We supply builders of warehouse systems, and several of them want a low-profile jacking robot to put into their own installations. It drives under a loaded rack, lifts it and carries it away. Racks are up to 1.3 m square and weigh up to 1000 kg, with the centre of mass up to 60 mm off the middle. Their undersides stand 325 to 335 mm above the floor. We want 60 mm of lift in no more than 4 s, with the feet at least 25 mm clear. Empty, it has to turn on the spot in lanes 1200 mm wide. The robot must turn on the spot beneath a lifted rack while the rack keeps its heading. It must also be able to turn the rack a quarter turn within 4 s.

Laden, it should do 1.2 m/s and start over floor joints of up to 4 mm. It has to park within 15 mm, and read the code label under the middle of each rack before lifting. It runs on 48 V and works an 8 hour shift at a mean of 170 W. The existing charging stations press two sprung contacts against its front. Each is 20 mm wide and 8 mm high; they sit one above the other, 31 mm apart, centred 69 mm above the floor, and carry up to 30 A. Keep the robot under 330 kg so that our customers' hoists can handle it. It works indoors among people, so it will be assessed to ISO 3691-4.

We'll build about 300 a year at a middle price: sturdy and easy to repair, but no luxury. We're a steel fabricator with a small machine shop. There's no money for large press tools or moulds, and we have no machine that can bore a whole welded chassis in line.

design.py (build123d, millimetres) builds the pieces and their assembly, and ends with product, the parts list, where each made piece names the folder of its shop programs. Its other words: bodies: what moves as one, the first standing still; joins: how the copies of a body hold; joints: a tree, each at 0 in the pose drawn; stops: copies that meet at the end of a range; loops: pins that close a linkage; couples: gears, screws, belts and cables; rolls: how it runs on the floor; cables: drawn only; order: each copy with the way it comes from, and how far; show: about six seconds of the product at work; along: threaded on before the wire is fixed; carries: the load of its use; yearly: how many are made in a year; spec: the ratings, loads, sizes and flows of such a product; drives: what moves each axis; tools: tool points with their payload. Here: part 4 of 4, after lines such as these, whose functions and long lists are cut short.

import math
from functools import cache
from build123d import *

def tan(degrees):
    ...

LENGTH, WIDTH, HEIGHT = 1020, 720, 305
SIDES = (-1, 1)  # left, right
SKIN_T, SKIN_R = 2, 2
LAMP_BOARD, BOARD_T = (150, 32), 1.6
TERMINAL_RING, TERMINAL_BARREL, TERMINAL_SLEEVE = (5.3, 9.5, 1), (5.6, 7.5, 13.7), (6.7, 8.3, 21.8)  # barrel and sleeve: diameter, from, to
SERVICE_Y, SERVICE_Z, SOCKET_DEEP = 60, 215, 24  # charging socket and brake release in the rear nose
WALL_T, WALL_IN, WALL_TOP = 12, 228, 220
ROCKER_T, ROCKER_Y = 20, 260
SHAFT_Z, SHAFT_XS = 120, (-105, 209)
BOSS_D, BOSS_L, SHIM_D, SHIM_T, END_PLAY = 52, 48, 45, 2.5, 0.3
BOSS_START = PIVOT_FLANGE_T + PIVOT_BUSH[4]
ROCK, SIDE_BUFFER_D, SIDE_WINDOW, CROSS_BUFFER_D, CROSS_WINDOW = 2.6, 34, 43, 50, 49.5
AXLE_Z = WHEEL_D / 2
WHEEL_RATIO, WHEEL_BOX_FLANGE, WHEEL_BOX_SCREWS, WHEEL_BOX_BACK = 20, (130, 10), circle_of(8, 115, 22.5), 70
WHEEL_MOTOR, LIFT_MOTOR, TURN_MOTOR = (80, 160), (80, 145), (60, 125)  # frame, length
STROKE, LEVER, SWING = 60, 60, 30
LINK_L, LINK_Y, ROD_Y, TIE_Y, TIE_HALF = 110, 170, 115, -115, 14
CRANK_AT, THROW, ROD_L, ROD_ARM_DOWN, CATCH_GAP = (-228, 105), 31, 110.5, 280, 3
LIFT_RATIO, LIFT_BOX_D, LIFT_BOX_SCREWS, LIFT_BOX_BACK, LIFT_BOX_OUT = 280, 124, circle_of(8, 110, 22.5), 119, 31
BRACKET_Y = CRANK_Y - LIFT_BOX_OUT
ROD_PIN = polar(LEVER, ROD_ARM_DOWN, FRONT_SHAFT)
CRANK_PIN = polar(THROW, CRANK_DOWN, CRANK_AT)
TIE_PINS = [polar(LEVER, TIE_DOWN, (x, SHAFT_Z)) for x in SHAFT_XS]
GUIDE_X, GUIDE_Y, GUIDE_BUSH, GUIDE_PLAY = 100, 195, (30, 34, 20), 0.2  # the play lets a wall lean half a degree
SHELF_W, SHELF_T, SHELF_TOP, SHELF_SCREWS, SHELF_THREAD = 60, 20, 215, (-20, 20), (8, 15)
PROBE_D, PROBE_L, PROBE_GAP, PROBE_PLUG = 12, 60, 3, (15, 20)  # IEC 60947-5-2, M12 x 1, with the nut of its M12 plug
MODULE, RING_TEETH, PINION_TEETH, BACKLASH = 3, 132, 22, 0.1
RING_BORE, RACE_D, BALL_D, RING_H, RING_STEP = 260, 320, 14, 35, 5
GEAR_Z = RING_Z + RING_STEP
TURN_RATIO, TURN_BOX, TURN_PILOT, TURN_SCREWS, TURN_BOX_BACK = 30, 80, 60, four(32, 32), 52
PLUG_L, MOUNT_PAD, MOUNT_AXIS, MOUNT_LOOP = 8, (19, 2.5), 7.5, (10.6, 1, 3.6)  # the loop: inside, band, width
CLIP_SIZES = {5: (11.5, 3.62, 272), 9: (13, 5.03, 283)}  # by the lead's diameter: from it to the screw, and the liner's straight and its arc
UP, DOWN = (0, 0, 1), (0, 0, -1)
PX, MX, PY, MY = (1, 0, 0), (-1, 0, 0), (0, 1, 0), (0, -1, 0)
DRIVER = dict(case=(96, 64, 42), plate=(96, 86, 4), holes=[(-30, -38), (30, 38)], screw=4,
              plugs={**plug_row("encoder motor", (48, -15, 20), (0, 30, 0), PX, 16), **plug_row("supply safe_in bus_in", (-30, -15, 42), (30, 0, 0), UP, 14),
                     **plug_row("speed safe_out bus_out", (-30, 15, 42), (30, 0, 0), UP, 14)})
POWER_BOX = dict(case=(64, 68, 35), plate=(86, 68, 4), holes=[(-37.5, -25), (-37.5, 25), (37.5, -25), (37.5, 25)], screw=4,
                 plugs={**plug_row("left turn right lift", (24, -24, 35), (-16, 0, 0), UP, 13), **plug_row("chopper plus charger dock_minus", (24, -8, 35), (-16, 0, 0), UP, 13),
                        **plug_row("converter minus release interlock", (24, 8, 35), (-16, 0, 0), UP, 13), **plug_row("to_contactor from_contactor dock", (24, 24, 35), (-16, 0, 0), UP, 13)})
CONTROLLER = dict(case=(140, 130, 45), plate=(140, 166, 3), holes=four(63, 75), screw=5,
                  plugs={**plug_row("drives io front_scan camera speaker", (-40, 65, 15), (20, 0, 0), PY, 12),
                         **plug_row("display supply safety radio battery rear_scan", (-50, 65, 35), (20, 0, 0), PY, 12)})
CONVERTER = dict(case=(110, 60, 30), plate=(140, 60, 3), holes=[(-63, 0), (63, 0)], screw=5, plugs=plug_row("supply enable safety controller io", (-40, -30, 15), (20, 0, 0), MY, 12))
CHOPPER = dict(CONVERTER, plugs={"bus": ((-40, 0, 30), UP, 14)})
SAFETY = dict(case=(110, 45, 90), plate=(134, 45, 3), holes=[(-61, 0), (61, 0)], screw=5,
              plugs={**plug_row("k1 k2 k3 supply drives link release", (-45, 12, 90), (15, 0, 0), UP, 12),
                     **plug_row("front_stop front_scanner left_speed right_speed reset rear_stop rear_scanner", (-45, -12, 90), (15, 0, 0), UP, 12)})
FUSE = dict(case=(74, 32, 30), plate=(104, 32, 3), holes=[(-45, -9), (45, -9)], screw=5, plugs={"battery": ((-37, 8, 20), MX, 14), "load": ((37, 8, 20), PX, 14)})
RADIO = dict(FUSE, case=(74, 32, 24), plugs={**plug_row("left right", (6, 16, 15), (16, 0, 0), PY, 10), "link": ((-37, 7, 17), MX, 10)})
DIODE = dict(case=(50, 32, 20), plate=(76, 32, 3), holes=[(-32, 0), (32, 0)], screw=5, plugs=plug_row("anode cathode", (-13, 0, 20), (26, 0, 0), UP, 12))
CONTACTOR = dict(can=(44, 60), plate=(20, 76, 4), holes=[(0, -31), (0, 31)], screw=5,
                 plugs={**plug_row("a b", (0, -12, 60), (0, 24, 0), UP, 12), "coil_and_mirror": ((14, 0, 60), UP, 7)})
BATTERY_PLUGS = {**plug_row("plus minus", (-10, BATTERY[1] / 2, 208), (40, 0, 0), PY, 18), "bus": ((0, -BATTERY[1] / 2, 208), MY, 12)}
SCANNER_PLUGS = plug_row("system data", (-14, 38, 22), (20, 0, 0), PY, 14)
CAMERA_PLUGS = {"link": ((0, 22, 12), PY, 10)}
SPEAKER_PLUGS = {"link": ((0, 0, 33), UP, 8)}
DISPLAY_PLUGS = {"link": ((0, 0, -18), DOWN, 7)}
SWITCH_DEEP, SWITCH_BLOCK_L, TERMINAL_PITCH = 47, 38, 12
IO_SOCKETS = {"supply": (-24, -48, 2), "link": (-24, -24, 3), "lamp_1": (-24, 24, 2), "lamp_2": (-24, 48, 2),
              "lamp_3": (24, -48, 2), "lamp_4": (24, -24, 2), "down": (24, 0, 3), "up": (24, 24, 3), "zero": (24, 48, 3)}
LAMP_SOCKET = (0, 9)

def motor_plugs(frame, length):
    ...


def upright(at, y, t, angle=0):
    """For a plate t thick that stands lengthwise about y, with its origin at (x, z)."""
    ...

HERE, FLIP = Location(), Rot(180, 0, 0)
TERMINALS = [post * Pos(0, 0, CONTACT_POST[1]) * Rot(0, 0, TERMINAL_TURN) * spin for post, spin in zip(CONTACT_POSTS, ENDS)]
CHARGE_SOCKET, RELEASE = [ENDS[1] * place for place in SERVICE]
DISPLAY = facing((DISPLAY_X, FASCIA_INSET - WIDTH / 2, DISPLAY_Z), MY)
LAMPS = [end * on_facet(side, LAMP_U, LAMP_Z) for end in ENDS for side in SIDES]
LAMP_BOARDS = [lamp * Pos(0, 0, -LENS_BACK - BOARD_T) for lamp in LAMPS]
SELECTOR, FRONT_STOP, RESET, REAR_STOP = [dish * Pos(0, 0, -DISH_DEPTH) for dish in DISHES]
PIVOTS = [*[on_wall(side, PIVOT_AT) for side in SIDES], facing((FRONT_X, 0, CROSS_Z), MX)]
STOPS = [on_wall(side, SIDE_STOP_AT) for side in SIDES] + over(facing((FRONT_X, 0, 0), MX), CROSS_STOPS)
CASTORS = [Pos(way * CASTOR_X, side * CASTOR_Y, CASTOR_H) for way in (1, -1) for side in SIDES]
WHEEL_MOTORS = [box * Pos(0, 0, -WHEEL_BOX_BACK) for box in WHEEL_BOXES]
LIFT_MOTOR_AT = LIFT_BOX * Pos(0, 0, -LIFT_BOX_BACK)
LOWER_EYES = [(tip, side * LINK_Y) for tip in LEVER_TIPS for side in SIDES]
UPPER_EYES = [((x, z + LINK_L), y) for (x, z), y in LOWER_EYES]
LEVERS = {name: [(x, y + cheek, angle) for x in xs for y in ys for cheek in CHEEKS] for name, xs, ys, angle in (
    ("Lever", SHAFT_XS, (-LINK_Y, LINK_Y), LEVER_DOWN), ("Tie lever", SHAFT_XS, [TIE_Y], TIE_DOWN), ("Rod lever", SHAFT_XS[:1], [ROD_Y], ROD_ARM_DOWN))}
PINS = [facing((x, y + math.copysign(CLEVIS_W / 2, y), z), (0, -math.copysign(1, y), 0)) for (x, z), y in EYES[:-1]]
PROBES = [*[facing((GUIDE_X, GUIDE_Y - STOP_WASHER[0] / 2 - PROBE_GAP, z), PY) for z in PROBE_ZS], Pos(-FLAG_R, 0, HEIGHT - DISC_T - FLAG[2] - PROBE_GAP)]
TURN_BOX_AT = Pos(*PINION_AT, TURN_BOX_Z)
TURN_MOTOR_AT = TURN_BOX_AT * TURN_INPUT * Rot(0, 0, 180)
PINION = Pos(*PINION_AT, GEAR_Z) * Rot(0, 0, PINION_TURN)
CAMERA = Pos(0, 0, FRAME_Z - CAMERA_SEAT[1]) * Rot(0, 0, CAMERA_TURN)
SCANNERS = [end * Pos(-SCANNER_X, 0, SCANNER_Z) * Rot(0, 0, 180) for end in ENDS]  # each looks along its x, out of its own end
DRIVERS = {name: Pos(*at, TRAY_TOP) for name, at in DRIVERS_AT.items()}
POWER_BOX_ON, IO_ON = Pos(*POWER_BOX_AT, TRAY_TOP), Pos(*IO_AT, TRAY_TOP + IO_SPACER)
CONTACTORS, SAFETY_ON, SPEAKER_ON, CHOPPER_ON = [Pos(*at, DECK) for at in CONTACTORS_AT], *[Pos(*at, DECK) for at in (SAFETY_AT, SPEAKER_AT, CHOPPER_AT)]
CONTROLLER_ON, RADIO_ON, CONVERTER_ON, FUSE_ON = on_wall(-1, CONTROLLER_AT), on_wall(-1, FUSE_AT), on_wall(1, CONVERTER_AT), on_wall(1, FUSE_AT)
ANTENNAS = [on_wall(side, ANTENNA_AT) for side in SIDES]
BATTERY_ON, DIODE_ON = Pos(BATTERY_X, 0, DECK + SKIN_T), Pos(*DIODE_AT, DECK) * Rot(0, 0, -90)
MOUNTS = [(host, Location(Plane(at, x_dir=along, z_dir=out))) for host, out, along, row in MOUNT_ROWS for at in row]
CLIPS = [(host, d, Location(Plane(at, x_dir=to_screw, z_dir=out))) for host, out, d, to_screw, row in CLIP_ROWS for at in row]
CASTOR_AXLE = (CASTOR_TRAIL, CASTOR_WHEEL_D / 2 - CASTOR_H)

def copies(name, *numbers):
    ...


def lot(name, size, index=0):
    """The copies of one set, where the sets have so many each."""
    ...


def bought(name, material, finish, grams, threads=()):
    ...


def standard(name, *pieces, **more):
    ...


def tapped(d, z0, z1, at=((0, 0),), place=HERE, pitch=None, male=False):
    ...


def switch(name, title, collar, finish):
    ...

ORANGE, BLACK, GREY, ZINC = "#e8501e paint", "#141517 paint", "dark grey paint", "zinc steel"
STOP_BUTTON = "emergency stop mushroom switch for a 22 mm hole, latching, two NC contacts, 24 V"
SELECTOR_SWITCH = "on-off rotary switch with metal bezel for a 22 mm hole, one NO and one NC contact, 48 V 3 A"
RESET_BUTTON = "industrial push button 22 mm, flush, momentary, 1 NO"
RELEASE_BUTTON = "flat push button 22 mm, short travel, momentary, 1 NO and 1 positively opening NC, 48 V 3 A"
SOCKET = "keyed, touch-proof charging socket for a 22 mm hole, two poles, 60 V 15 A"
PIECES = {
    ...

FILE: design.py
    "Emergency stop button": bought(STOP_BUTTON, "PA6", "#c4241c plastic", 12),
    **switch(SELECTOR_SWITCH, "Selector", "bezel", "chrome"),
    "Selector handle": bought(SELECTOR_SWITCH, "PA6", "black plastic", 7),
    **switch(RESET_BUTTON, "Reset", "bezel", "chrome"),
    "Reset button": bought(RESET_BUTTON, "PA6", "blue plastic", 3),
    **switch(RELEASE_BUTTON, "Brake release", "bezel", "chrome"),
    "Brake release button": bought(RELEASE_BUTTON, "PA6", "yellow plastic", 1),
    "Charging socket": bought(SOCKET, "PA6", "black plastic", 18, tapped(22, -13, -0.5, pitch=1.5, male=True)),
    "Charging socket nut": bought(SOCKET, "PA6", "grey plastic", 4, tapped(22, -SKIN_T, -SKIN_T - 6, pitch=1.5)),

    # Cap screws are 12.9, countersunk and button heads 10.9, the zinc-plated ones 8.8. Every screw in a tapped hole gets medium thread lock.
    **standard("ISO4762 M3x16", "Board screw"),
    **standard("ISO4762 M4x10", "Camera screw, thread lock", "Driver screw", "Speaker screw", "Scanner screw", "Block screw, thread lock", "Channel screw", "Bridge screw"),
    **standard("ISO4762 M5x12", "Stand screw", "Camera bracket screw, thread lock", "Deck screw", "Wall screw", "Hanger screw"),
    **standard("ISO4762 M5x16", "Turn motor screw"),
    **standard("ISO4762 M5x25", "Mask screw", finish=ZINC),
    **standard("ISO4762 M5x50", "Centre ring screw", finish=ZINC),
    **standard("ISO4762 M6x12", "Scanner bracket screw", "Strap screw", "Fascia screw", "Keeper screw, thread lock"),
    **standard("ISO4762 M6x16", "Motor screw", "Pinion screw, thread lock", "Tray screw"),
    **standard("ISO4762 M6x20", "Turn gearbox screw"),
    **standard("ISO4762 M6x25", "Wheel gearbox screw"),
    **standard("ISO4762 M8x16", "Castor screw, thread lock"),
    **standard("ISO4762 M8x20", "Pivot screw"),
    **standard("ISO4762 M8x25", "Wheel screw", "Crank screw", "Shelf screw"),
    **standard("ISO4762 M8x30", "Lift gearbox screw"),
    **standard("ISO4762 M8x40", "Slewing ring screw"),
    **standard("ISO4762 M10x20", "Cover screw"),
    **standard("ISO4762 M10x30", "Stop washer screw"),
    **standard("ISO4762 M10x55", "Stop sleeve screw"),
    **standard("ISO4762 M12x35", "Guide post screw"),
    **standard("ISO10642 M4x16", "Contact screw", finish=ZINC),
    **standard("ISO10642 M5x12", "Flag screw"),
    **standard("ISO10642 M5x16", "Housing screw"),
    **standard("ISO10642 M6x16", "Tray post screw"),
    **standard("ISO7380 M5x6", "Clip screw"),
    **standard("ISO7380 M5x8", "Terminal screw"),
    **standard("ISO10642 M8x20", "Disc screw", finish=ZINC),
    **standard("ISO10642 M8x25", "Flange screw"),
    **standard("ISO10642 M10x25", "Cover post screw"),
    **standard("ISO7089 M4", "Lamp washer"),
    **standard("DIN137 M4", "Contact spring washer"),  # keeps the contact seated as the block creeps
    **standard("DIN137 M5", "Terminal spring washer"),
    **standard("ISO10511 M4", "Lamp nut", "Contact nut"),
    **standard("ISO4035 M12x1", "Proximity switch nut"),
    **standard("ISO2338 10x20", "Ring dowel"),
    **standard("ISO2338 6x16", "Disc dowel"),
    **standard("CLINCH M4", "Clinch nut"),
}

HANDS = ("left", "right")
CORNERS = ("rear left", "rear right", "front left", "front right")
LINKS = ("front left link", "front right link", "rear left link", "rear right link")
SHAFT_LEVERS = [{f"{name}-{k + 1}": y for name, row in LEVERS.items() for k, (x, y, _) in enumerate(row) if x == shaft_x} for shaft_x in SHAFT_XS]
SHAFT_PINS = ((1, 2, 9), (3, 4, 10))
HOUSING_COPIES = lot("Shaft housing", 2) + lot("Pivot housing", 2)
PIVOT_COPIES = [*HOUSING_COPIES[2:], "Pivot pin-1"]
BUFFERS, ROCKER_PLATES = lot("Side buffer", 2) + lot("Cross buffer", 2), [*lot("Side rocker", 2), "Cross rocker-1"]


def rocker_copies(k, plate, castors):
    return [plate, f"Rocker boss-{k + 1}", *lot("Pivot bush", 2, k), *copies("Castor pad", *castors), *copies("Castor plate", *castors),
            *[screw for c in castors for screw in lot("Castor screw, thread lock", 4, c - 1)]]


def pinned(*numbers):
    return copies("Link pin", *numbers) + copies("Link shim", *numbers) + copies("Link circlip", *numbers)


def shaft_copies(k):
    return [f"Lift shaft-{k + 1}", *SHAFT_LEVERS[k], *lot("Shaft journal", 2, k), *lot("Shaft bearing inner", 2, k), *pinned(*SHAFT_PINS[k])]


def ties_on(*hosts):
    return {f"Cable tie-{k + 1}": (host, place) for k, (host, place) in enumerate(MOUNTS) if host in hosts}


def clips_on(*hosts):
    """Each clip's band, liner and screw, and its place."""
    sizes = ["Small P-clip" if d == min(CLIP_SIZES) else "Large P-clip" for _, d, _ in CLIPS]
    return {(*[f"{name}{part}-{sizes[:k + 1].count(name)}" for part in ("", " liner")], f"Clip screw-{k + 1}"): place
            for k, (name, (host, _, place)) in enumerate(zip(sizes, CLIPS)) if host in hosts}


BODIES = {
    "chassis": [],
    **{f"{hand} rocker": [*rocker_copies(k, f"Side rocker-{k + 1}", [k + 1]), f"Wheel gearbox-{k + 1}", f"Wheel motor-{k + 1}", *lot("Wheel gearbox screw", 8, k), *lot("Motor screw", 4, k)]
       for k, hand in enumerate(HANDS)},
    "cross rocker": rocker_copies(2, "Cross rocker-1", [3, 4]),
    **{f"{hand} wheel": [f"Wheel hub-{k + 1}", f"Tyre-{k + 1}", f"Wheel gearbox output-{k + 1}", *lot("Wheel screw", 8, k)] for k, hand in enumerate(HANDS)},
    **{f"{hand} rotor": [f"Wheel motor rotor-{k + 1}", f"Wheel gearbox input-{k + 1}"] for k, hand in enumerate(HANDS)},
    **{f"{corner} swivel": [f"Castor fork-{k + 1}"] for k, corner in enumerate(CORNERS)},
    **{f"{corner} castor": [f"Castor wheels-{k + 1}"] for k, corner in enumerate(CORNERS)},
    "lift rotor": ["Lift motor rotor-1", "Lift gearbox input-1"],
    "crank": ["Lift gearbox output-1", "Crank-1", "Crank spacer-1", "Rod bearing inner-1", "Crank circlip-1", *lot("Crank screw", 7)],
    "connecting rod": ["Connecting rod-1", "Rod bearing outer-1", "Link bush-11"],
    "front shaft": [*shaft_copies(0), "Rod pin-1", "Keeper screw, thread lock-1"],
    "rear shaft": shaft_copies(1),
    "tie rod": ["Tie rod-1", *copies("Link bush", 9, 10)],
    **{link: [f"Lift link-{k + 1}", *copies("Link bush", k + 1, k + 5)] for k, link in enumerate(LINKS)},
    "lift frame": ["Lift frame-1", *lot("Frame lug", 8), "Pinion guard-1", *pinned(5, 6, 7, 8),
                   "Cable hanger-1", *lot("Hanger screw", 2), *[name for clip in clips_on("Lift frame-1", "Cable hanger-1") for name in clip],
                   *lot("Guide post", 2), *lot("Guide post screw", 2), *lot("Stop washer", 2), *lot("Stop washer screw", 2),
                   "Turn gearbox-1", *lot("Turn gearbox screw", 4), "Turn motor-1", *lot("Turn motor screw", 4), "Slewing ring inner-1", *lot("Slewing ring screw", 8), "Ring dowel-1", "Diamond pin-1",
                   "Centre ring-1", *lot("Centre ring screw", 8), "Camera mask-1", *lot("Mask spacer", 4), *lot("Mask screw", 4), "Camera bracket-1", *lot("Camera bracket screw, thread lock", 2),
                   "Camera-1", *lot("Camera screw, thread lock", 2), "Proximity switch-3", "Proximity switch nut-3"],
    "turntable": ["Slewing ring gear-1", "Ring dowel-2", "Turntable flange-1", *lot("Flange screw", 8), *lot("Disc dowel", 2), "Turntable disc-1", *lot("Disc screw", 4),
                  "Disc skirt-1", "Zero flag-1", *lot("Flag screw", 2)],
    "pinion": ["Turn gearbox output-1", "Pinion-1", "Pinion key-1", "Pinion washer-1", "Pinion screw, thread lock-1"],
    "turn rotor": ["Turn motor rotor-1", "Turn gearbox input-1"],
    "front stop": ["Emergency stop button-1"],
    "rear stop": ["Emergency stop button-2"],
    "selector": ["Selector handle-1"],
    "reset": ["Reset button-1"],
    "brake release": ["Brake release button-1"],
}


def joined(how, first, *others):
    return [[first, other, how] for other in others]


CHASSIS_PLATES = ["Side wall-1", "Side wall-2", "Front bulkhead-1", "Rear bulkhead-1", "Floor rib-1", "Gearbox bracket-1"]
JOINS = [  # MAG fillets on plate, TIG stitches on the covers' sheet, projection welds under the studs
    *joined("weld", "Base plate-1", *CHASSIS_PLATES, "Battery pan-1"),
    *joined("weld", "Gearbox bracket-1", "Front bulkhead-1", "Floor rib-1"),
    *[join for k in (1, 2) for join in joined("weld", f"Side wall-{k}", "Front bulkhead-1", "Floor rib-1", "Rear bulkhead-1")],
    *[join for k in (1, 2) for join in joined("weld", f"Side rocker-{k}", f"Rocker boss-{k}", f"Castor pad-{k}")],
    *joined("weld", "Cross rocker-1", "Rocker boss-3", "Castor pad-3", "Castor pad-4"),
    *[join for k in (0, 1) for join in joined("weld", f"Lift shaft-{k + 1}", *SHAFT_LEVERS[k])],
    *joined("weld", "Lift frame-1", *lot("Frame lug", 8), "Pinion guard-1"),
    *joined("weld", "Turntable disc-1", "Disc skirt-1"),  # stitched inside
    *joined("weld", "Top cover-1", *lot("Cover corner", 4), *lot("Screw well", 4), *lot("Cover rib", 2)),
    *[join for k, end in enumerate(("Front", "Rear")) for join in joined("weld", f"{end} fascia-1", *lot("Fascia foot", 4, k), *lot("Switch dish", 2, k), *lot("Slot liner", 2, k), *lot("Lamp stud", 4, k))],
    *joined("glue", "Top cover-1", *lot("Side window", 2)),  # elastic adhesive, as acrylic grows more than steel
    *[[host, f"Cable tie-{k + 1}", "glue"] for k, (host, _) in enumerate(MOUNTS)],
    *joined("glue", "Battery strap-1", "Battery pad-1"),
    *joined("snap", "Front fascia-1", "Charge display-1"),
    *joined("press", "Front fascia-1", *lot("Clinch nut", 4)),
    *[[f"Guide shelf-{k}", f"Guide bush-{k}", "press"] for k in (1, 2)],
    *[[sleeve, ring, "press"] for sleeve, ring in zip(lot("Stop sleeve", 4), BUFFERS)],
    *[[housing, f"Shaft bearing outer-{k + 1}", "press"] for k, housing in enumerate(HOUSING_COPIES)],
    *[join for k in (0, 1) for join in joined("press", f"Lift shaft-{k + 1}", *lot("Shaft journal", 2, k))],
    *[join for k in range(3) for join in joined("press", f"Rocker boss-{k + 1}", *lot("Pivot bush", 2, k))],
    *[join for k in (1, 2, 3, 4) for join in joined("press", f"Lift link-{k}", *copies("Link bush", k, k + 4))],
    *joined("press", "Tie rod-1", *copies("Link bush", 9, 10)),
    *joined("press", "Connecting rod-1", "Link bush-11", "Rod bearing outer-1"),
    *[[cheek, f"Link pin-{k + 1}", "press"] for k, cheek in enumerate(copies("Lever", 1, 4, 5, 8) + copies("Frame lug", 1, 4, 5, 8) + copies("Tie lever", 1, 3))],
    *joined("press", "Lift frame-1", "Ring dowel-1", "Diamond pin-1"),
    *joined("press", "Turntable flange-1", "Ring dowel-2", *lot("Disc dowel", 2)),
    *[[f"Wheel hub-{k}", f"Tyre-{k}", "overmould"] for k in (1, 2)],
    *[[f"Charging contact-{k}", f"Contact post-{k}", "solder"] for k in (1, 2)],
    *[[pin, clip, "snap"] for pin, clip in zip([*PIVOT_COPIES, *lot("Link pin", 10), "Crank-1"], [*lot("Pivot circlip", 3), *lot("Link circlip", 10), "Crank circlip-1"])],
]


def way_of(place, way=UP):
    return list((place * Pos(*way)).position - place.position)


def joint(name, on, place, travel=None, kind="hinge", moves=None, **more):
    """Moves the body of the same name about, or along, the z of a place."""
    return {"name": name, "type": kind, "on": on, "moves": moves or name, "at": list(place.position), "axis": way_of(place), **({"range": travel} if travel else {}), **more}


BOSS_MIDDLE = Pos(0, 0, BOSS_START + BOSS_L / 2)
ROCKERS = ("left rocker", "right rocker", "cross rocker")
JOINTS = [
    # The floor holds the rockers through their wheels, and its bumps and dips swing them
    *[joint(rocker, "chassis", pivot * BOSS_MIDDLE, [-ROCK, ROCK], holds_by="load") for rocker, pivot in zip(ROCKERS, PIVOTS)],
    *[joint(f"{hand} {part}", f"{hand} rocker", upright((0, AXLE_Z), side * y, 0)) for hand, side in zip(HANDS, SIDES) for part, y in (("wheel", ROCKER_Y + 10), ("rotor", ROCKER_Y - WHEEL_BOX_BACK - 8))],
    *[joint(f"{corner} swivel", rocker, castor * Pos(0, 0, -10)) for corner, rocker, castor in zip(CORNERS, (*ROCKERS, ROCKERS[2]), CASTORS)],
    *[joint(f"{corner} castor", f"{corner} swivel", castor * upright(CASTOR_AXLE, 0, 0)) for corner, castor in zip(CORNERS, CASTORS)],
    joint("lift", "chassis", Pos(GUIDE_X, GUIDE_Y, SHELF_TOP - SHELF_T / 2), [0, STROKE], "slide", "lift frame"),
    joint("turntable", "lift frame", Pos(0, 0, GEAR_Z + RING_H / 2)),
    joint("pinion", "lift frame", TURN_BOX_AT),
    joint("turn rotor", "lift frame", TURN_MOTOR_AT * Pos(0, 0, -8)),
    joint("crank", "chassis", upright(CRANK_AT, BRACKET_Y + 10, 0)),
    joint("lift rotor", "chassis", upright(CRANK_AT, BRACKET_Y - LIFT_BOX_BACK - 8, 0)),
    joint("connecting rod", "crank", upright(CRANK_PIN, ROD_Y, 0)),
    *[joint(f"{end} shaft", "chassis", upright((x, SHAFT_Z), 0, 0)) for end, x in zip(("front", "rear"), SHAFT_XS)],
    joint("tie rod", "front shaft", upright(TIE_PINS[0], TIE_Y, 0)),
    *[joint(link, f"{link.split()[0]} shaft", upright(at, y, 0)) for link, (at, y) in zip(LINKS, LOWER_EYES)],
    *[joint(name, "chassis", place, [-5, 0], "slide") for name, place in (("front stop", FRONT_STOP), ("rear stop", REAR_STOP))],
    joint("selector", "chassis", SELECTOR, [-90, 0]),
    joint("reset", "chassis", RESET, [-4, 0], "slide"),
    joint("brake release", "chassis", RELEASE, [-2, 0], "slide"),
]


def loop(first, second, at, y):
    return {"between": [first, second], "at": [at[0], y, at[1]], "axis": list(MY)}


def geared(rotor, drive, ratio, unit, k=1):
    return {"follows": rotor, "drive": drive, "ratio": ratio, "between": [f"{unit} gearbox input-{k}", f"{unit} gearbox output-{k}"], "unit": True}


def step(names, way=None, travel=30):
    names = [names] if isinstance(names, str) else names
    return {"put": names, **({"from": list(way), "travel": travel} if way else {})}


def swung(names, *path):
    return {"put": [names] if isinstance(names, str) else names, "path": [list(move) for move in path]}


def group(name, *steps):
    return {"group": name, "steps": list(steps)}


def back(way):
    return [-v for v in way]


def tie_steps(*hosts):
    return [step(name, way_of(place), 15) for name, (_, place) in ties_on(*hosts).items()]


def clip_steps(host):
    return [step(names, way_of(place), 15) for (*clip, screw), place in clips_on(host).items() for names in (clip, screw)]


def gearmotor(unit, k, way, screws):
    """Puts a motor on its gearbox."""
    return [step([f"{unit} motor-{k}", f"{unit} motor rotor-{k}"], way, 220), step(screws, way, 200)]


def gearbox(unit, k=1):
    return [f"{unit} gearbox-{k}", f"{unit} gearbox input-{k}", f"{unit} gearbox output-{k}"]


def link_pins(*numbers):
    ways = {k: way_of(PINS[k - 1]) for k in numbers}
    return [s for k, way in ways.items() for s in (step(f"Link pin-{k}", back(way), 52), step(f"Link shim-{k}", way, 8), step(f"Link circlip-{k}", way, 6))]


def rocker_steps(k, plate, pads):
    out = way_of(PIVOTS[k])
    return [step(plate), step(f"Rocker boss-{k + 1}", out, 60), step(copies("Castor pad", *pads), DOWN),
            step(f"Pivot bush-{2 * k + 1}", back(out)), step(f"Pivot bush-{2 * k + 2}", out)]


def housing_steps(k, screws):
    out = OUTWARD[k % 2]
    return [group(f"housing {k + 1}", step(HOUSING_COPIES[k]), step([f"Shaft bearing {ring}-{k + 1}" for ring in ("outer", "inner")], back(out), 35)),
            step(f"@housing {k + 1}", out, 50), step(lot(screws, 4, k % 2), out)]


def stop_steps(k):
    out = way_of(STOPS[k])
    return [*[step(name, out) for name in (f"Stop sleeve-{k + 1}", BUFFERS[k], f"Buffer washer-{k + 1}")], step(f"Stop sleeve screw-{k + 1}", out, 60)]


def retain(k):
    return [step(f"Pivot {part}-{k + 1}", way_of(PIVOTS[k]), 12) for part in ("shim", "circlip")]


def switch_steps(place, title, k, collar, head):
    out = way_of(place)
    return [step([f"{title} {collar}-{k}", f"{title} {head}-{k}"], out), step(f"{title} nut-{k}", back(out)), step(f"{title} contacts-{k}", back(out))]


def fascia_steps(k, name):
    """What is welded to a fascia before it is coated."""
    return [step(name), step(lot("Fascia foot", 4, k), DOWN), step(lot("Slot liner", 2, k), (PX, MX)[k], 60),
            *[step([f"Switch dish-{n + 1}", *lot("Lamp stud", 2, n)], back(way_of(LAMPS[n]))) for n in (2 * k, 2 * k + 1)]]


def lamp_steps(k):
    return [step(names, back(way_of(LAMPS[n]))) for n in (2 * k, 2 * k + 1)
            for names in (f"{('Left', 'Right')[n % 2]} lens-{k + 1}", f"Lamp board-{n + 1}", lot("Lamp washer", 2, n), lot("Lamp nut", 2, n))]


def shaft_steps(k):
    """The levers go on from the middle outward, each welded before the next. Then the eyes and the shaft's ends are reamed, and the journals pressed in."""
    row = sorted(SHAFT_LEVERS[k].items(), key=lambda lever: abs(lever[1]))
    return [step(f"Lift shaft-{k + 1}"), *[step(name, OUTWARD[y > 0], 150) for name, y in row], *[step(name, out, 50) for name, out in zip(lot("Shaft journal", 2, k), OUTWARD)]]


OUTWARD = (MY, PY)
ORDER = [
    step("Base plate-1"), *[step(plate, UP, 260) for plate in CHASSIS_PLATES], step("Battery pan-1", UP, 260), *tie_steps("Base plate-1", *CHASSIS_PLATES),
    *[s for k in (0, 1) for s in (group(f"shelf {k + 1}", step(f"Guide shelf-{k + 1}"), step(f"Guide bush-{k + 1}", UP)),
                                  step(f"@shelf {k + 1}", UP, 60), step(lot("Shelf screw", 2, k), OUTWARD[k]))],
    step("Speaker-1", UP, 220), step(lot("Speaker screw", 4), UP),
    step("Sensor stand-1", UP, 220), step(lot("Stand screw", 2), UP, 220), swung(lot("Proximity switch", 2), (0, -60, 0), (0, 0, 150)),
    swung(lot("Proximity switch nut", 2), (0, 35, 0), (-60, 0, 0), (0, 0, 150)),

    swung(gearbox("Lift"), (0, -40, 0), (0, 0, 200)), swung(lot("Lift gearbox screw", 8), (0, 60, 0), (0, 0, 200)), *gearmotor("Lift", 1, MY, lot("Motor screw", 4, 2)),
    swung("Crank-1", (0, 10, 0), (0, 0, 200)), step(lot("Crank screw", 7), PY, 40), swung("Crank spacer-1", (0, 30, 0), (0, 0, 200)),
    group("rod", step("Connecting rod-1"), step(["Rod bearing outer-1", "Rod bearing inner-1"], MY), step("Link bush-11", MY)),
    swung("@rod", (0, 30, 0), (0, 0, 200)), step("Crank circlip-1", PY, 10),
    swung("Brake chopper-1", (0, -12, 0), (0, 0, 220)), step(copies("Deck screw", 9, 10), UP),
    group("bridge", step("Cable bridge-1"), *tie_steps("Cable bridge-1"), *clip_steps("Cable bridge-1")), step("@bridge", UP, 60), step(lot("Bridge screw", 2), UP),

    group("front shaft", *shaft_steps(0)), group("rear shaft", *shaft_steps(1)),
    *[group(link, step(f"Lift link-{k + 1}"), step(copies("Link bush", k + 1, k + 5), MY)) for k, link in enumerate(LINKS)],
    group("tie rod", step("Tie rod-1"), step(copies("Link bush", 9, 10), MY)),
    group("linkage", step("@front shaft"), step("@tie rod", UP, 60), step("@rear shaft", DOWN, 100), *link_pins(9, 10)),
    group("turn drive", step(gearbox("Turn")), *gearmotor("Turn", 1, MY, lot("Turn motor screw", 4)), step("Pinion key-1", way_of(PINION, PX), 10)),
    group("camera", step("Camera bracket-1"), step("Camera-1", UP, 60), step(lot("Camera screw, thread lock", 2), DOWN)),
    group("lift", step("Lift frame-1"), step(lot("Frame lug", 8), DOWN), step("Pinion guard-1", UP), *clip_steps("Lift frame-1"),
          step("Cable hanger-1", DOWN), step(lot("Hanger screw", 2), DOWN), *clip_steps("Cable hanger-1"),
          step(["Ring dowel-1", "Diamond pin-1"], UP), step(lot("Guide post", 2), DOWN), step(lot("Guide post screw", 2), UP, 40),
          step("Proximity switch-3", DOWN, 70), step("Proximity switch nut-3", UP, 50),
          step("@turn drive", DOWN, 60), step(lot("Turn gearbox screw", 4), UP, 70), step("@camera", DOWN, 40), step(lot("Camera bracket screw, thread lock", 2), DOWN),
          *[step(f"@{link}", DOWN, 50) for link in LINKS], *link_pins(5, 6, 7, 8), step("@linkage", DOWN, 160), *link_pins(1, 2, 3, 4)),
    # The guide posts' screws are tightened once the posts stand in their bushes.
    step("@lift", UP, 260), *[s for k, screws in enumerate(("Housing screw",) * 2 + ("Pivot screw",) * 2) for s in housing_steps(k, screws)],
    step("Rod pin-1", PY, 160), step("Keeper screw, thread lock-1", PY, 130),
    *[swung(f"Stop washer-{k + 1}", (0, 0, -2), (-GUIDE_X, 0, 0), (0, side * 200, 0)) for k, side in enumerate(SIDES)], step(lot("Stop washer screw", 2), DOWN, 130),

    *[s for k, hand in enumerate(HANDS) for s in (
        *stop_steps(k),
        group(f"{hand} rocker", *rocker_steps(k, f"Side rocker-{k + 1}", [k + 1]), step(gearbox("Wheel", k + 1), OUTWARD[1 - k], 50), step(lot("Wheel gearbox screw", 8, k), OUTWARD[1 - k]),
              *gearmotor("Wheel", k + 1, OUTWARD[1 - k], lot("Motor screw", 4, k))),
        step(f"@{hand} rocker", OUTWARD[k], 340), *retain(k),
        group(f"{hand} wheel", step(f"Wheel hub-{k + 1}"), {"put": [f"Tyre-{k + 1}"], "in_place": "poured"}), step(f"@{hand} wheel", OUTWARD[k], 70), step(lot("Wheel screw", 8, k), OUTWARD[k], 50))],
    step("Pivot pin-1", MX), step(lot("Pivot screw", 4, 2), MX), *stop_steps(2), *stop_steps(3),
    group("cross rocker", *rocker_steps(2, "Cross rocker-1", [3, 4])), swung("@cross rocker", (-70, 0, 0), (0, 0, 220)), *retain(2),
    *[step(copies("Castor plate", k) + copies("Castor fork", k) + copies("Castor wheels", k), DOWN, 110) for k in (1, 2, 3, 4)], step(lot("Castor screw, thread lock", 16), DOWN, 110),

    step(["Slewing ring inner-1", "Slewing ring gear-1"], UP, 50), step(lot("Slewing ring screw", 8), UP, 50),
    step("Pinion-1", UP, 50), step("Pinion washer-1", UP), step("Pinion screw, thread lock-1", UP),
    step(["Centre ring-1", *lot("Mask spacer", 4)], UP, 60), step(lot("Centre ring screw", 8), UP, 60), step("Camera mask-1", UP, 60), step(lot("Mask screw", 4), UP, 60),
    group("flange", step("Turntable flange-1"), step("Ring dowel-2", DOWN), step(lot("Disc dowel", 2), UP)), step("@flange", UP), step(lot("Flange screw", 8), UP),

    step([*lot("Contactor", 3), "Blocking diode-1"], UP, 260), step(lot("Deck screw", 6) + copies("Deck screw", 11, 12), UP),
    step(lot("Cable channel", 2), UP, 60), step(lot("Channel screw", 4), UP),
    step(lot("Tray post", 2), UP, 60), step(lot("Tray post screw", 2), DOWN), group("tray", step("Driver tray-1"), *clip_steps("Driver tray-1")), step("@tray", UP, 130),
    step(lot("Tray screw", 4) + lot("Tray post screw", 2, 1), UP),
    step([*lot("Servo driver", 4), "Distribution box-1", *lot("Board spacer", 4)], UP, 120), step(lot("Driver screw", 12), UP), step("IO board-1", UP, 100), step(lot("Board screw", 4), UP),
    step(["Navigation controller-1", "Radio-1", "Antenna-1"], MY, 120), step(copies("Wall screw", 1, 2, 3, 4, 9, 10), MY),
    step("Safety controller-1", UP, 260), step(copies("Deck screw", 7, 8), UP),
    step(["Converter-1", "Main fuse-1", "Antenna-2"], PY, 120), step(copies("Wall screw", 5, 6, 7, 8), PY),
    *[s for k in (0, 1) for s in (group(f"scanner {k + 1}", step(f"Scanner bracket-{k + 1}"), step(f"Laser scanner-{k + 1}", UP), step(lot("Scanner screw", 4, k), DOWN)),
                                  step(f"@scanner {k + 1}", UP, 260), step(lot("Scanner bracket screw", 4, k), UP))],
    step("Battery-1", UP, 260), group("strap", step("Battery strap-1"), step("Battery pad-1", DOWN, 50)), step("@strap", UP, 50), step(lot("Strap screw", 2), UP),

    step(lot("Cover post", 4), UP, 260), step(lot("Cover post screw", 4), DOWN),
    *[group(f"contact {k}", step(f"Charging contact-{k}"), step(f"Contact post-{k}", PX)) for k in (1, 2)],
    group("charger", step("Charging block-1"), step("@contact 1", MX), step("@contact 2", MX), step(lot("Contact screw", 4), MX), step(lot("Contact spring washer", 4), PX),
          step(lot("Contact nut", 4), PX), *[step(copies("Ring terminal", k) + copies("Ring terminal sleeve", k), PX) for k in (1, 2)],
          step(lot("Terminal spring washer", 2), PX), step(lot("Terminal screw", 2), PX)),
    group("front", *fascia_steps(0, "Front fascia-1"), step(lot("Clinch nut", 4), PX), *lamp_steps(0), step("@charger", MX), step(lot("Block screw, thread lock", 4), MX), step("Charge display-1", MY, 35),
          *switch_steps(SELECTOR, "Selector", 1, "bezel", "handle"), *switch_steps(FRONT_STOP, "Emergency stop", 1, "collar", "button")),
    group("rear", *fascia_steps(1, "Rear fascia-1"), *lamp_steps(1), step("Charging socket-1", PX), step("Charging socket nut-1", MX),
          *switch_steps(RELEASE, "Brake release", 1, "bezel", "button"),
          *switch_steps(RESET, "Reset", 1, "bezel", "button"), *switch_steps(REAR_STOP, "Emergency stop", 2, "collar", "button")),
    swung("@front", (-22, 0, 0), (0, 0, 300)), swung("@rear", (22, 0, 0), (0, 0, 300)), step(lot("Fascia screw", 8), UP),
    group("cover", step("Top cover-1"), step(lot("Cover corner", 4), UP, 60), step(lot("Screw well", 4), DOWN), step(lot("Cover rib", 2), DOWN),
          step("Side window-1", PY), step("Side window-2", MY)),
    step("@cover", UP, 300), step(lot("Cover screw", 4), UP),

    group("disc", step("Turntable disc-1"), step("Disc skirt-1", DOWN), step("Zero flag-1", DOWN, 70), step(lot("Flag screw", 2), DOWN, 70)), step("@disc", UP, 80), step(lot("Disc screw", 4), UP),
]


def mouth(place, table, name):
    """Where a cable leaves a plug; z points along it."""
    at, way, _ = table[name]
    return place * Location(Plane(at, z_dir=way)) * Pos(0, 0, PLUG_L)


def on(place, table):
    return lambda name: mouth(place, table, name)


def corners_from(start, moves, goal=None):
    """A cable's corners: so far straight out of its plug, then to each coordinate named; a bare letter takes the goal's."""
    points = [start.position, (start * Pos(0, 0, float(moves[0]))).position]
    for move in moves[1:]:
        point = dict(zip("xyz", points[-1]))
        point.update({word[0]: float(word[1:]) if word[1:] else tuple(goal)["xyz".index(word)] for word in move.split(",")})
        points.append(Vector(*point.values()))
    return points


def rounded(body, corners, radius):
    """The points and directions of a run whose corners are bent to that radius."""
    legs = [b - a for a, b in zip(corners, corners[1:])]
    points = [(corners[0], legs[0])]
    for corner, before, after in zip(corners[1:], legs, legs[1:]):
        reach = radius * tan(before.get_angle(after) / 2)
        points += [(corner - before.normalized() * reach, before), (corner + after.normalized() * reach, after)]
    points.append((corners[-1], legs[-1]))
    return [[body, list(at), list(way.normalized())] for k, (at, way) in enumerate(points) if k == 0 or (at - points[k - 1][0]).length > 0.01]


def cable(kind, start, end, route, body="chassis"):
    """The route runs from the start up to | and from the end back to it. With ~ in its place, the cable hangs free there, between body and the chassis."""
    d, finish = kind
    out, home = (part.split() for part in route.replace("~", "|").split("|"))
    tail = corners_from(end, home)[::-1]
    head = corners_from(start, out, tail[0])
    runs = [(body, head), ("chassis", tail)] if "~" in route else [(body, head + tail)]
    return {"d": d, "finish": finish, "through": [point for run in runs for point in rounded(*run, CABLE_BEND * d)]}


CABLE_BEND = 3.8  # radius over diameter
PLUS, MINUS, FEED, MOTOR_LEAD = (7, "red rubber"), (7, "black rubber"), (7, "dark grey rubber"), (9, "orange rubber")
CHARGE_PLUS, CHARGE_MINUS, CHARGE_LEAD = (5, "red rubber"), (5, "black rubber"), (6, "dark grey rubber")
ZERO_LEAD = (5, "grey rubber")
ENCODER_LEAD, SUPPLY_LEAD, DATA, SIGNAL, SAFE, COAX = (5, "green rubber"), (5, "black rubber"), (5, "blue rubber"), (4, "grey rubber"), (4, "yellow rubber"), (3, "black rubber")
battery, fuse, box = on(BATTERY_ON, BATTERY_PLUGS), on(FUSE_ON, FUSE["plugs"]), on(POWER_BOX_ON, POWER_BOX["plugs"])
converter, controller = on(CONVERTER_ON, CONVERTER["plugs"]), on(CONTROLLER_ON, CONTROLLER["plugs"])
safety, radio, diode = on(SAFETY_ON, SAFETY["plugs"]), on(RADIO_ON, RADIO["plugs"]), on(DIODE_ON, DIODE["plugs"])
k1, k2, k3 = (on(place, CONTACTOR["plugs"]) for place in CONTACTORS)
driver = {name: on(place, DRIVER["plugs"]) for name, place in DRIVERS.items()}
motor = {name: on(place, motor_plugs(*size)) for name, place, size in (
    ("left", WHEEL_MOTORS[0], WHEEL_MOTOR), ("right", WHEEL_MOTORS[1], WHEEL_MOTOR), ("lift", LIFT_MOTOR_AT, LIFT_MOTOR), ("turn", TURN_MOTOR_AT, TURN_MOTOR))}
io = {name: IO_ON * Pos(x, y, BOARD_T) for name, (x, y, _) in IO_SOCKETS.items()}
lamp = [board * Pos(*LAMP_SOCKET) * FLIP for board in LAMP_BOARDS]
probe_end = Pos(0, 0, -PROBE_L - PROBE_PLUG[1])
probe = [*[place * probe_end * FLIP for place in PROBES[:2]], PROBES[2] * probe_end * Pos(PROBE_PLUG[0] / 2, 0, PLUG_L) * Rot(0, 90, 0)]  # the zero switch has an angled plug
dock = [terminal * Location(Plane((TERMINAL_SLEEVE[2], 0, TERMINAL_BARREL[0] / 2), z_dir=PX)) for terminal in TERMINALS]
terminals, socket = Pos(0, 0, -SWITCH_DEEP) * FLIP, CHARGE_SOCKET * Pos(0, 0, -SOCKET_DEEP) * FLIP
selector, release = ({name: place * Pos(0, (1 - k) * TERMINAL_PITCH, 0) * terminals for k, name in enumerate(names.split())}
                     for place, names in ((SELECTOR, "nc_out nc_in no"), (RELEASE, "no_in no_out nc")))
scanner = [on(place, SCANNER_PLUGS) for place in SCANNERS]
aerial = [place * Pos(0, 0, -WALL_T) * FLIP for place in ANTENNAS]

# Rails
#   48 V battery, 30 Ah: through the 80 A main fuse to the distribution box, on 16 mm2 cores. Neither pole touches the chassis.
#   48 V drives, 80 A: from the box through the contactors K1 and K2 in series and back to the fuses of the four drivers and the brake chopper; a 4 mm2 pair to each.
#   48 V dock, 30 A: from the charging contacts to a 40 A fuse in the box, the plus through a blocking diode and K3, so that no single fault makes the contacts live.
#   The safety controller closes K3 at standstill, when the navigation controller asks, and frees the drives only once K3's mirror contact shows it open.
#   The rear socket, on a 15 A fuse, charges a flat battery by hand.
#   24 V control, 8 A: from the converter, on a 10 A fuse and switched on by the selector, to navigation controller, safety controller and IO board.
# Loads
#   Left, right, lift and turn motor (26, 26, 20 and 11 A; twice that at peak): each has its own driver, an orange lead with the three
#   phases and the brake pair, and a green lead for the encoder. The drivers hang on one CAN line from the navigation controller, which brings their 24 V too.
#   Both stop buttons, the reset button, both scanners' fields (set to 180 degrees) and both wheels' speeds: inputs of the safety controller.
#   It stops in category 1: the drivers ramp down, into the battery or, when that is full or cut off, the chopper. Then its two-channel line through the
#   drivers takes off the torque and closes the brakes, and K1 and K2 drop; their mirror contacts come back in the coil leads.
#   The brake release runs from a 3 A fuse in the box through the selector's NC contact, which is closed only at off, and then the button's NO contact back to the box,
#   and on a third core of their supply leads to the wheel drivers' release inputs. The safety controller reads the button's NC contact, and won't run with it open.
#   Lift down, lift up and turntable zero switch: inputs of the IO board, which also drives the four lamps.
#   Both scanners' scan data, camera, loudspeaker, charge display, radio, safety controller and the battery's management: ports of the navigation controller. There is no fan.
#   The lead of a scanner, switch, camera, display or radio carries its supply as well as its signals.
# Channels on the walls, a bridge, clips and ties hold the long runs; the other leads are laced to these in looms, whose lacing isn't drawn
CABLES = [
    cable(PLUS, battery("plus"), fuse("battery"), "25 y220,z y | 40"),
    cable(PLUS, fuse("load"), box("plus"), "225 x-95,z217 x-110 x-150,y273.8 x-175 x-205,z245 x-240,y,z | 36"),
    cable(MINUS, battery("minus"), box("minus"), "25 y220,z209.5 y275 x-200 x-255,z x-280 x-310,y | 36"),
    cable(PLUS, box("to_contactor"), k1("b"), "28 | 153"),
    cable(PLUS, k1("a"), k2("a"), "32 | 32"),
    cable(PLUS, k2("b"), box("from_contactor"), "161 | 36"),
    cable(FEED, box("lift"), driver["lift"]("supply"), "42 | 35"),
    cable(FEED, box("right"), driver["right"]("supply"), "42 | 35"),
    cable(FEED, box("turn"), driver["turn"]("supply"), "42 | 35"),
    cable(FEED, box("left"), driver["left"]("supply"), "42 | 35"),
    cable(FEED, box("chopper"), mouth(CHOPPER_ON, CHOPPER["plugs"], "bus"), "28 | 183"),
    cable(CHARGE_PLUS, dock[0], diode("anode"), "10 y-95 x-455 x-430,z | 28"),
    cable(CHARGE_PLUS, diode("cathode"), k3("a"), "109 y-92 x-380,y-62 y300 x-195 x-175,y | 69"),
    cable(CHARGE_PLUS, k3("b"), box("dock"), "169 | 44"),
    cable(CHARGE_MINUS, dock[1], box("dock_minus"), "18 y60 x-425 z185 y z | 22"),
    cable(CHARGE_LEAD, socket, box("charger"), "52 y140 x400,y175 y280.5 x-160 x-205,z x-225 x-290,y | 44"),
    cable(SUPPLY_LEAD, box("interlock"), selector["nc_in"], "22 y310 z158 y250 x,y220 | 26 z158"),
    cable(SUPPLY_LEAD, selector["nc_out"], release["no_in"], "19 z115 x-425,y-140,z165 z238 x-330,y-263 x-312 x-280,z208.5 x-170 x-140,y-267 x385 y-175 x,y-130,z | 19"),
    cable(SUPPLY_LEAD, release["no_out"], box("release"), "19 y150 x410,y183,z209 y281 x-185 x-240,z x-265 x-310,y | 44"),
    cable(SUPPLY_LEAD, box("converter"), converter("supply"), "27 x-290 z215 y248,z190 z x-225 x-210,y | 22"),
    cable(SIGNAL, selector["no"], converter("enable"), "32.5 z165 y300 x-260 x-240,z x | 17"),
    cable(SUPPLY_LEAD, converter("controller"), controller("supply"), "22 x-285 x-320,z175 x-365 y-230 x-355,y-245 y x-300 z | 22"),
    cable(SUPPLY_LEAD, converter("safety"), safety("supply"), "29 x-275 y195 y155,z172 y85 y70,z180 y-55 y-70,z y-100 x-310,y-135 y-300 x-250 x-235,y | 57"),
    cable(SUPPLY_LEAD, converter("io"), io["supply"], "22 y295 x-305 x-330,z165 x y-315 z | 23"),

    cable(MOTOR_LEAD, motor["left"]("motor"), driver["left"]("motor"), "35 x-46 x-62,y-70 ~ 10 x-240,y-74 x-195", "left rocker"),
    cable(ENCODER_LEAD, motor["left"]("encoder"), driver["left"]("encoder"), "35 x-30 ~ 12 x-268,y-78,z214 x-238,y-49,z202.8 x-195", "left rocker"),
    cable(MOTOR_LEAD, motor["right"]("motor"), driver["right"]("motor"), "35 x-40 ~ 10 x-240,y88 x-195", "right rocker"),
    cable(ENCODER_LEAD, motor["right"]("encoder"), driver["right"]("encoder"), "35 x-30 ~ 10 x-240,y63,z202.8 x-195", "right rocker"),
    cable(MOTOR_LEAD, motor["turn"]("motor"), driver["turn"]("motor"), "14 x112,y10,z183.2 x75 x62,z178 ~ 113 x-178,z200", "lift frame"),
    cable(ENCODER_LEAD, motor["turn"]("encoder"), driver["turn"]("encoder"), "10 x112,y-10,z185.2 x78 x65,z180 ~ 10 x-240,z202.8 x-193 x-180,z198", "lift frame"),
    cable(MOTOR_LEAD, motor["lift"]("motor"), driver["lift"]("motor"), "35 y130 x-250,y165 | 19"),
    cable(ENCODER_LEAD, motor["lift"]("encoder"), driver["lift"]("encoder"), "37 y-150 x,y-110 y120 y135,z | 114"),
    cable(SIGNAL, controller("drives"), driver["left"]("bus_in"), "17 x z | 20"),
    cable(SIGNAL, driver["left"]("bus_out"), driver["turn"]("bus_in"), "18 | 18"),
    cable(SIGNAL, driver["turn"]("bus_out"), driver["right"]("bus_in"), "18 | 18"),
    cable(SIGNAL, driver["right"]("bus_out"), driver["lift"]("bus_in"), "18 | 18"),

    cable(SAFE, FRONT_STOP * terminals, safety("front_stop"), "18 z110 x-370,z140 z y | 32"),
    cable(SAFE, REAR_STOP * terminals, safety("rear_stop"), "18 z42 x283 y-215 z228 y-280 x260 x230,z x-158 | 80"),
    cable(SAFE, RESET * terminals, safety("reset"), "10 x245 z40 y-220 z228 y-274 x220 x200,z x-165 | 85.5"),
    cable(SAFE, release["nc"], safety("release"), "19 y-160 x405,y-200,z y-279.5 x | 75"),
    cable(SAFE, scanner[0]("system"), safety("front_scanner"), "19 x-405 z y-275 x-360 x-330,y-305 x-300 x-270,y | 42"),
    cable(SAFE, scanner[1]("system"), safety("rear_scanner"), "24 z42 y145 x315 x285,z70 x260 y105 x255,y90 y46 y30,z65 y-220 z233 y-280 x225 x195,z x | 85"),
    cable(SAFE, safety("k1"), k1("coil_and_mirror"), "37 x-300 x-330,y-280 x-375 y-248 y-230,z y265 x-340 x-310,y | 69"),
    cable(SAFE, safety("k2"), k2("coil_and_mirror"), "27 y-305,z175 z195 x-310 y-205 x-285,y-180 y-155 y-140,z185 y220 x z | 32"),
    cable(SAFE, safety("k3"), k3("coil_and_mirror"), "27 y-305,z175 z200 x-310 y-215 x-280,y-185 y-155 y-140,z185 y211 x-190 z y | 37"),
    cable(SAFE, safety("drives"), driver["left"]("safe_in"), "22 y-315,z170 z190 x-313 x-335,y-295 x y-140 z | 20"),
    cable(SAFE, driver["left"]("safe_out"), driver["turn"]("safe_in"), "18 | 18"),
    cable(SAFE, driver["turn"]("safe_out"), driver["right"]("safe_in"), "18 | 18"),
    cable(SAFE, driver["right"]("safe_out"), driver["lift"]("safe_in"), "18 | 18"),
    cable(SAFE, driver["left"]("speed"), safety("left_speed"), "20 x-355 y-140 z192 x-315 y-295 y-310,z y | 52"),
    cable(SAFE, driver["right"]("speed"), safety("right_speed"), "22 x-425 z225 x-420,z210 z y-230 x-415,y-245 y-305 x-380 x-350,y | 57"),
    cable(DATA, safety("link"), controller("safety"), "112 | 47"),

    cable(SIGNAL, lamp[0], io["lamp_1"], "14 x-415 x-400,y | 28"),
    cable(SIGNAL, lamp[1], io["lamp_2"], "14 x-415 z192 y-120 y-145,z y | 18"),
    cable(SIGNAL, lamp[2], io["lamp_3"], "14 y170 y140,z236 y-145 x395,y-190,z208 y-274 x-140 x-165,y-269 x-280 x-305,y,z | 18"),
    cable(SIGNAL, lamp[3], io["lamp_4"], "25 x370,y-267,z220 x350,z214 x140 x100,y-256,z x-145 x-170,y | 18"),
    cable(SIGNAL, probe[0], io["down"], "20 z42 y-5 x10 x-30,z52 x-70 x-95,z42 x-205 y x-285 z | 18"),
    cable(SIGNAL, probe[1], io["up"], "20 z135 x95,z120 z40 y10 x10 x-30,y4,z52 x-70 x-95,y10,z40 x-287 y z170 x-285,z185 z | 18"),
    cable(ZERO_LEAD, probe[2], io["zero"], "8 x-220,z228.2 x-165 x-80,y-92 x124 y-33,z185.2 x78 x65,z180 ~ 22 y-212 x-295 x-275,z205.5 x-228 y-150 x-245,y-110,z218 y-55 y-26,z202.8 x-193 x-180,z198",
          "lift frame"),
    cable(SIGNAL, controller("io"), io["link"], "22 x-280 x-295,y | 23"),

    cable(DATA, scanner[0]("data"), controller("front_scan"), "24 x-410 z175 y-250 y-265,z190 y-295 x-360 x-330,z x | 22"),
    cable(DATA, scanner[1]("data"), controller("rear_scan"), "54 z42 y150 x320 x290,z70 x260 x230,z42 x180 y-220 x75 z105 x60,z120 z172 x-255 z230 y-315 x-215 x-200,z x | 27"),
    cable(DATA, mouth(CAMERA, CAMERA_PLUGS, "link"), controller("camera"),
          "19.5 x55 x80,z226 x124 z185.2 x78 x65,z180 ~ 27 x-245 y-215 y-180,z190 y-30 x-300 y40 x-275 x-250,z202.8 x-193 x-180,z198", "lift frame"),
    cable(SIGNAL, mouth(SPEAKER_ON, SPEAKER_PLUGS, "link"), controller("speaker"), "19 x95 z42 y-220 z100 x65,z130 z185 x z | 26.5"),
    cable(SIGNAL, mouth(DISPLAY, DISPLAY_PLUGS, "link"), controller("display"), "21 z165 x-310,z180 z x | 17"),
    cable(SIGNAL, battery("bus"), controller("battery"), "20 y-215,z y-267 x-170 | 21"),
    cable(DATA, radio("link"), controller("radio"), "255 x-125,y-261 x-145 x-175,y-263,z x-190 | 28"),
    cable(COAX, radio("left"), aerial[0], "14 y-224 z191 x60 x30,y-220.5,z188.6 x-30 x-50,y,z | 15"),
    cable(COAX, radio("right"), aerial[1], "14 y-220 z160 x165 z42 y220 x65 z x-40 x-55,y | 13"),
]

product = {
    "name": "Low-profile jacking warehouse robot",
    "yearly": 300,
    "pieces": PIECES,
    "bodies": BODIES,
    "joins": JOINS,
    "joints": JOINTS,
    "stops": [{"joint": rocker, "at": end, "between": [plate, buffer]} for rocker, plate, buffer in zip(ROCKERS, ROCKER_PLATES, BUFFERS) for end in (-ROCK, ROCK)],
    "loops": [loop("connecting rod", "front shaft", ROD_PIN, ROD_Y), loop("tie rod", "rear shaft", TIE_PINS[1], TIE_Y),
              *[loop(link, "lift frame", at, y) for link, (at, y) in zip(LINKS, UPPER_EYES)]],
    "couples": [{"follows": "pinion", "drive": "turntable", "ratio": -RING_TEETH / PINION_TEETH, "between": ["Pinion-1", "Slewing ring gear-1"]},
                geared("turn rotor", "pinion", TURN_RATIO, "Turn"), geared("lift rotor", "crank", LIFT_RATIO, "Lift"),
                *[geared(f"{hand} rotor", f"{hand} wheel", WHEEL_RATIO, "Wheel", k + 1) for k, hand in enumerate(HANDS)]],
    "drives": [*[{"joint": f"{hand} wheel", "by": [f"Wheel motor-{k + 1}", f"Wheel motor rotor-{k + 1}"], "rated": 60, "peak": 120, "speed": 802, "brake": True} for k, hand in enumerate(HANDS)],
               # At its worst, 23 mm up, the crank takes 39 N m a kN with friction. The motor gives it 570, the brake holds 1120.
               {"joint": "lift", "by": ["Lift motor-1", "Lift motor rotor-1"], "rated": 13000, "peak": 20000, "speed": 20, "brake": True},
               {"joint": "turntable", "by": ["Turn motor-1", "Turn motor rotor-1"], "rated": 190, "peak": 380, "speed": 90, "brake": True}],
    "tools": [{"on": "Turntable disc-1", "at": [0, 0, HEIGHT], "payload_kg": 1000}],
    "carries": [{"on": ["Turntable disc-1"], "newtons": 9810}],
    "rolls": {"along": list(MX), "wheels": [*[[f"{hand} wheel", f"Tyre-{k + 1}"] for k, hand in enumerate(HANDS)], *[[f"{corner} castor", f"Castor wheels-{k + 1}"] for k, corner in enumerate(CORNERS)]]},
    "cables": CABLES,
    "order": ORDER,
    "show": [{"move": {"roll": 500}, "seconds": 1.5}, {"light": True, "seconds": 0.3}, {"move": {"lift": STROKE}, "seconds": 1.5}, {"move": {"turntable": 90}, "seconds": 1.2},
             {"move": {"roll": 0}, "seconds": 1.5}, {"move": {"lift": 0}, "seconds": 1.5}],
    "spec": {"size": [LENGTH, WIDTH, HEIGHT], "grams": 300000, "volts": 48, "watts": 170, "run_hours": 8},  # watts: the mean over a shift
}
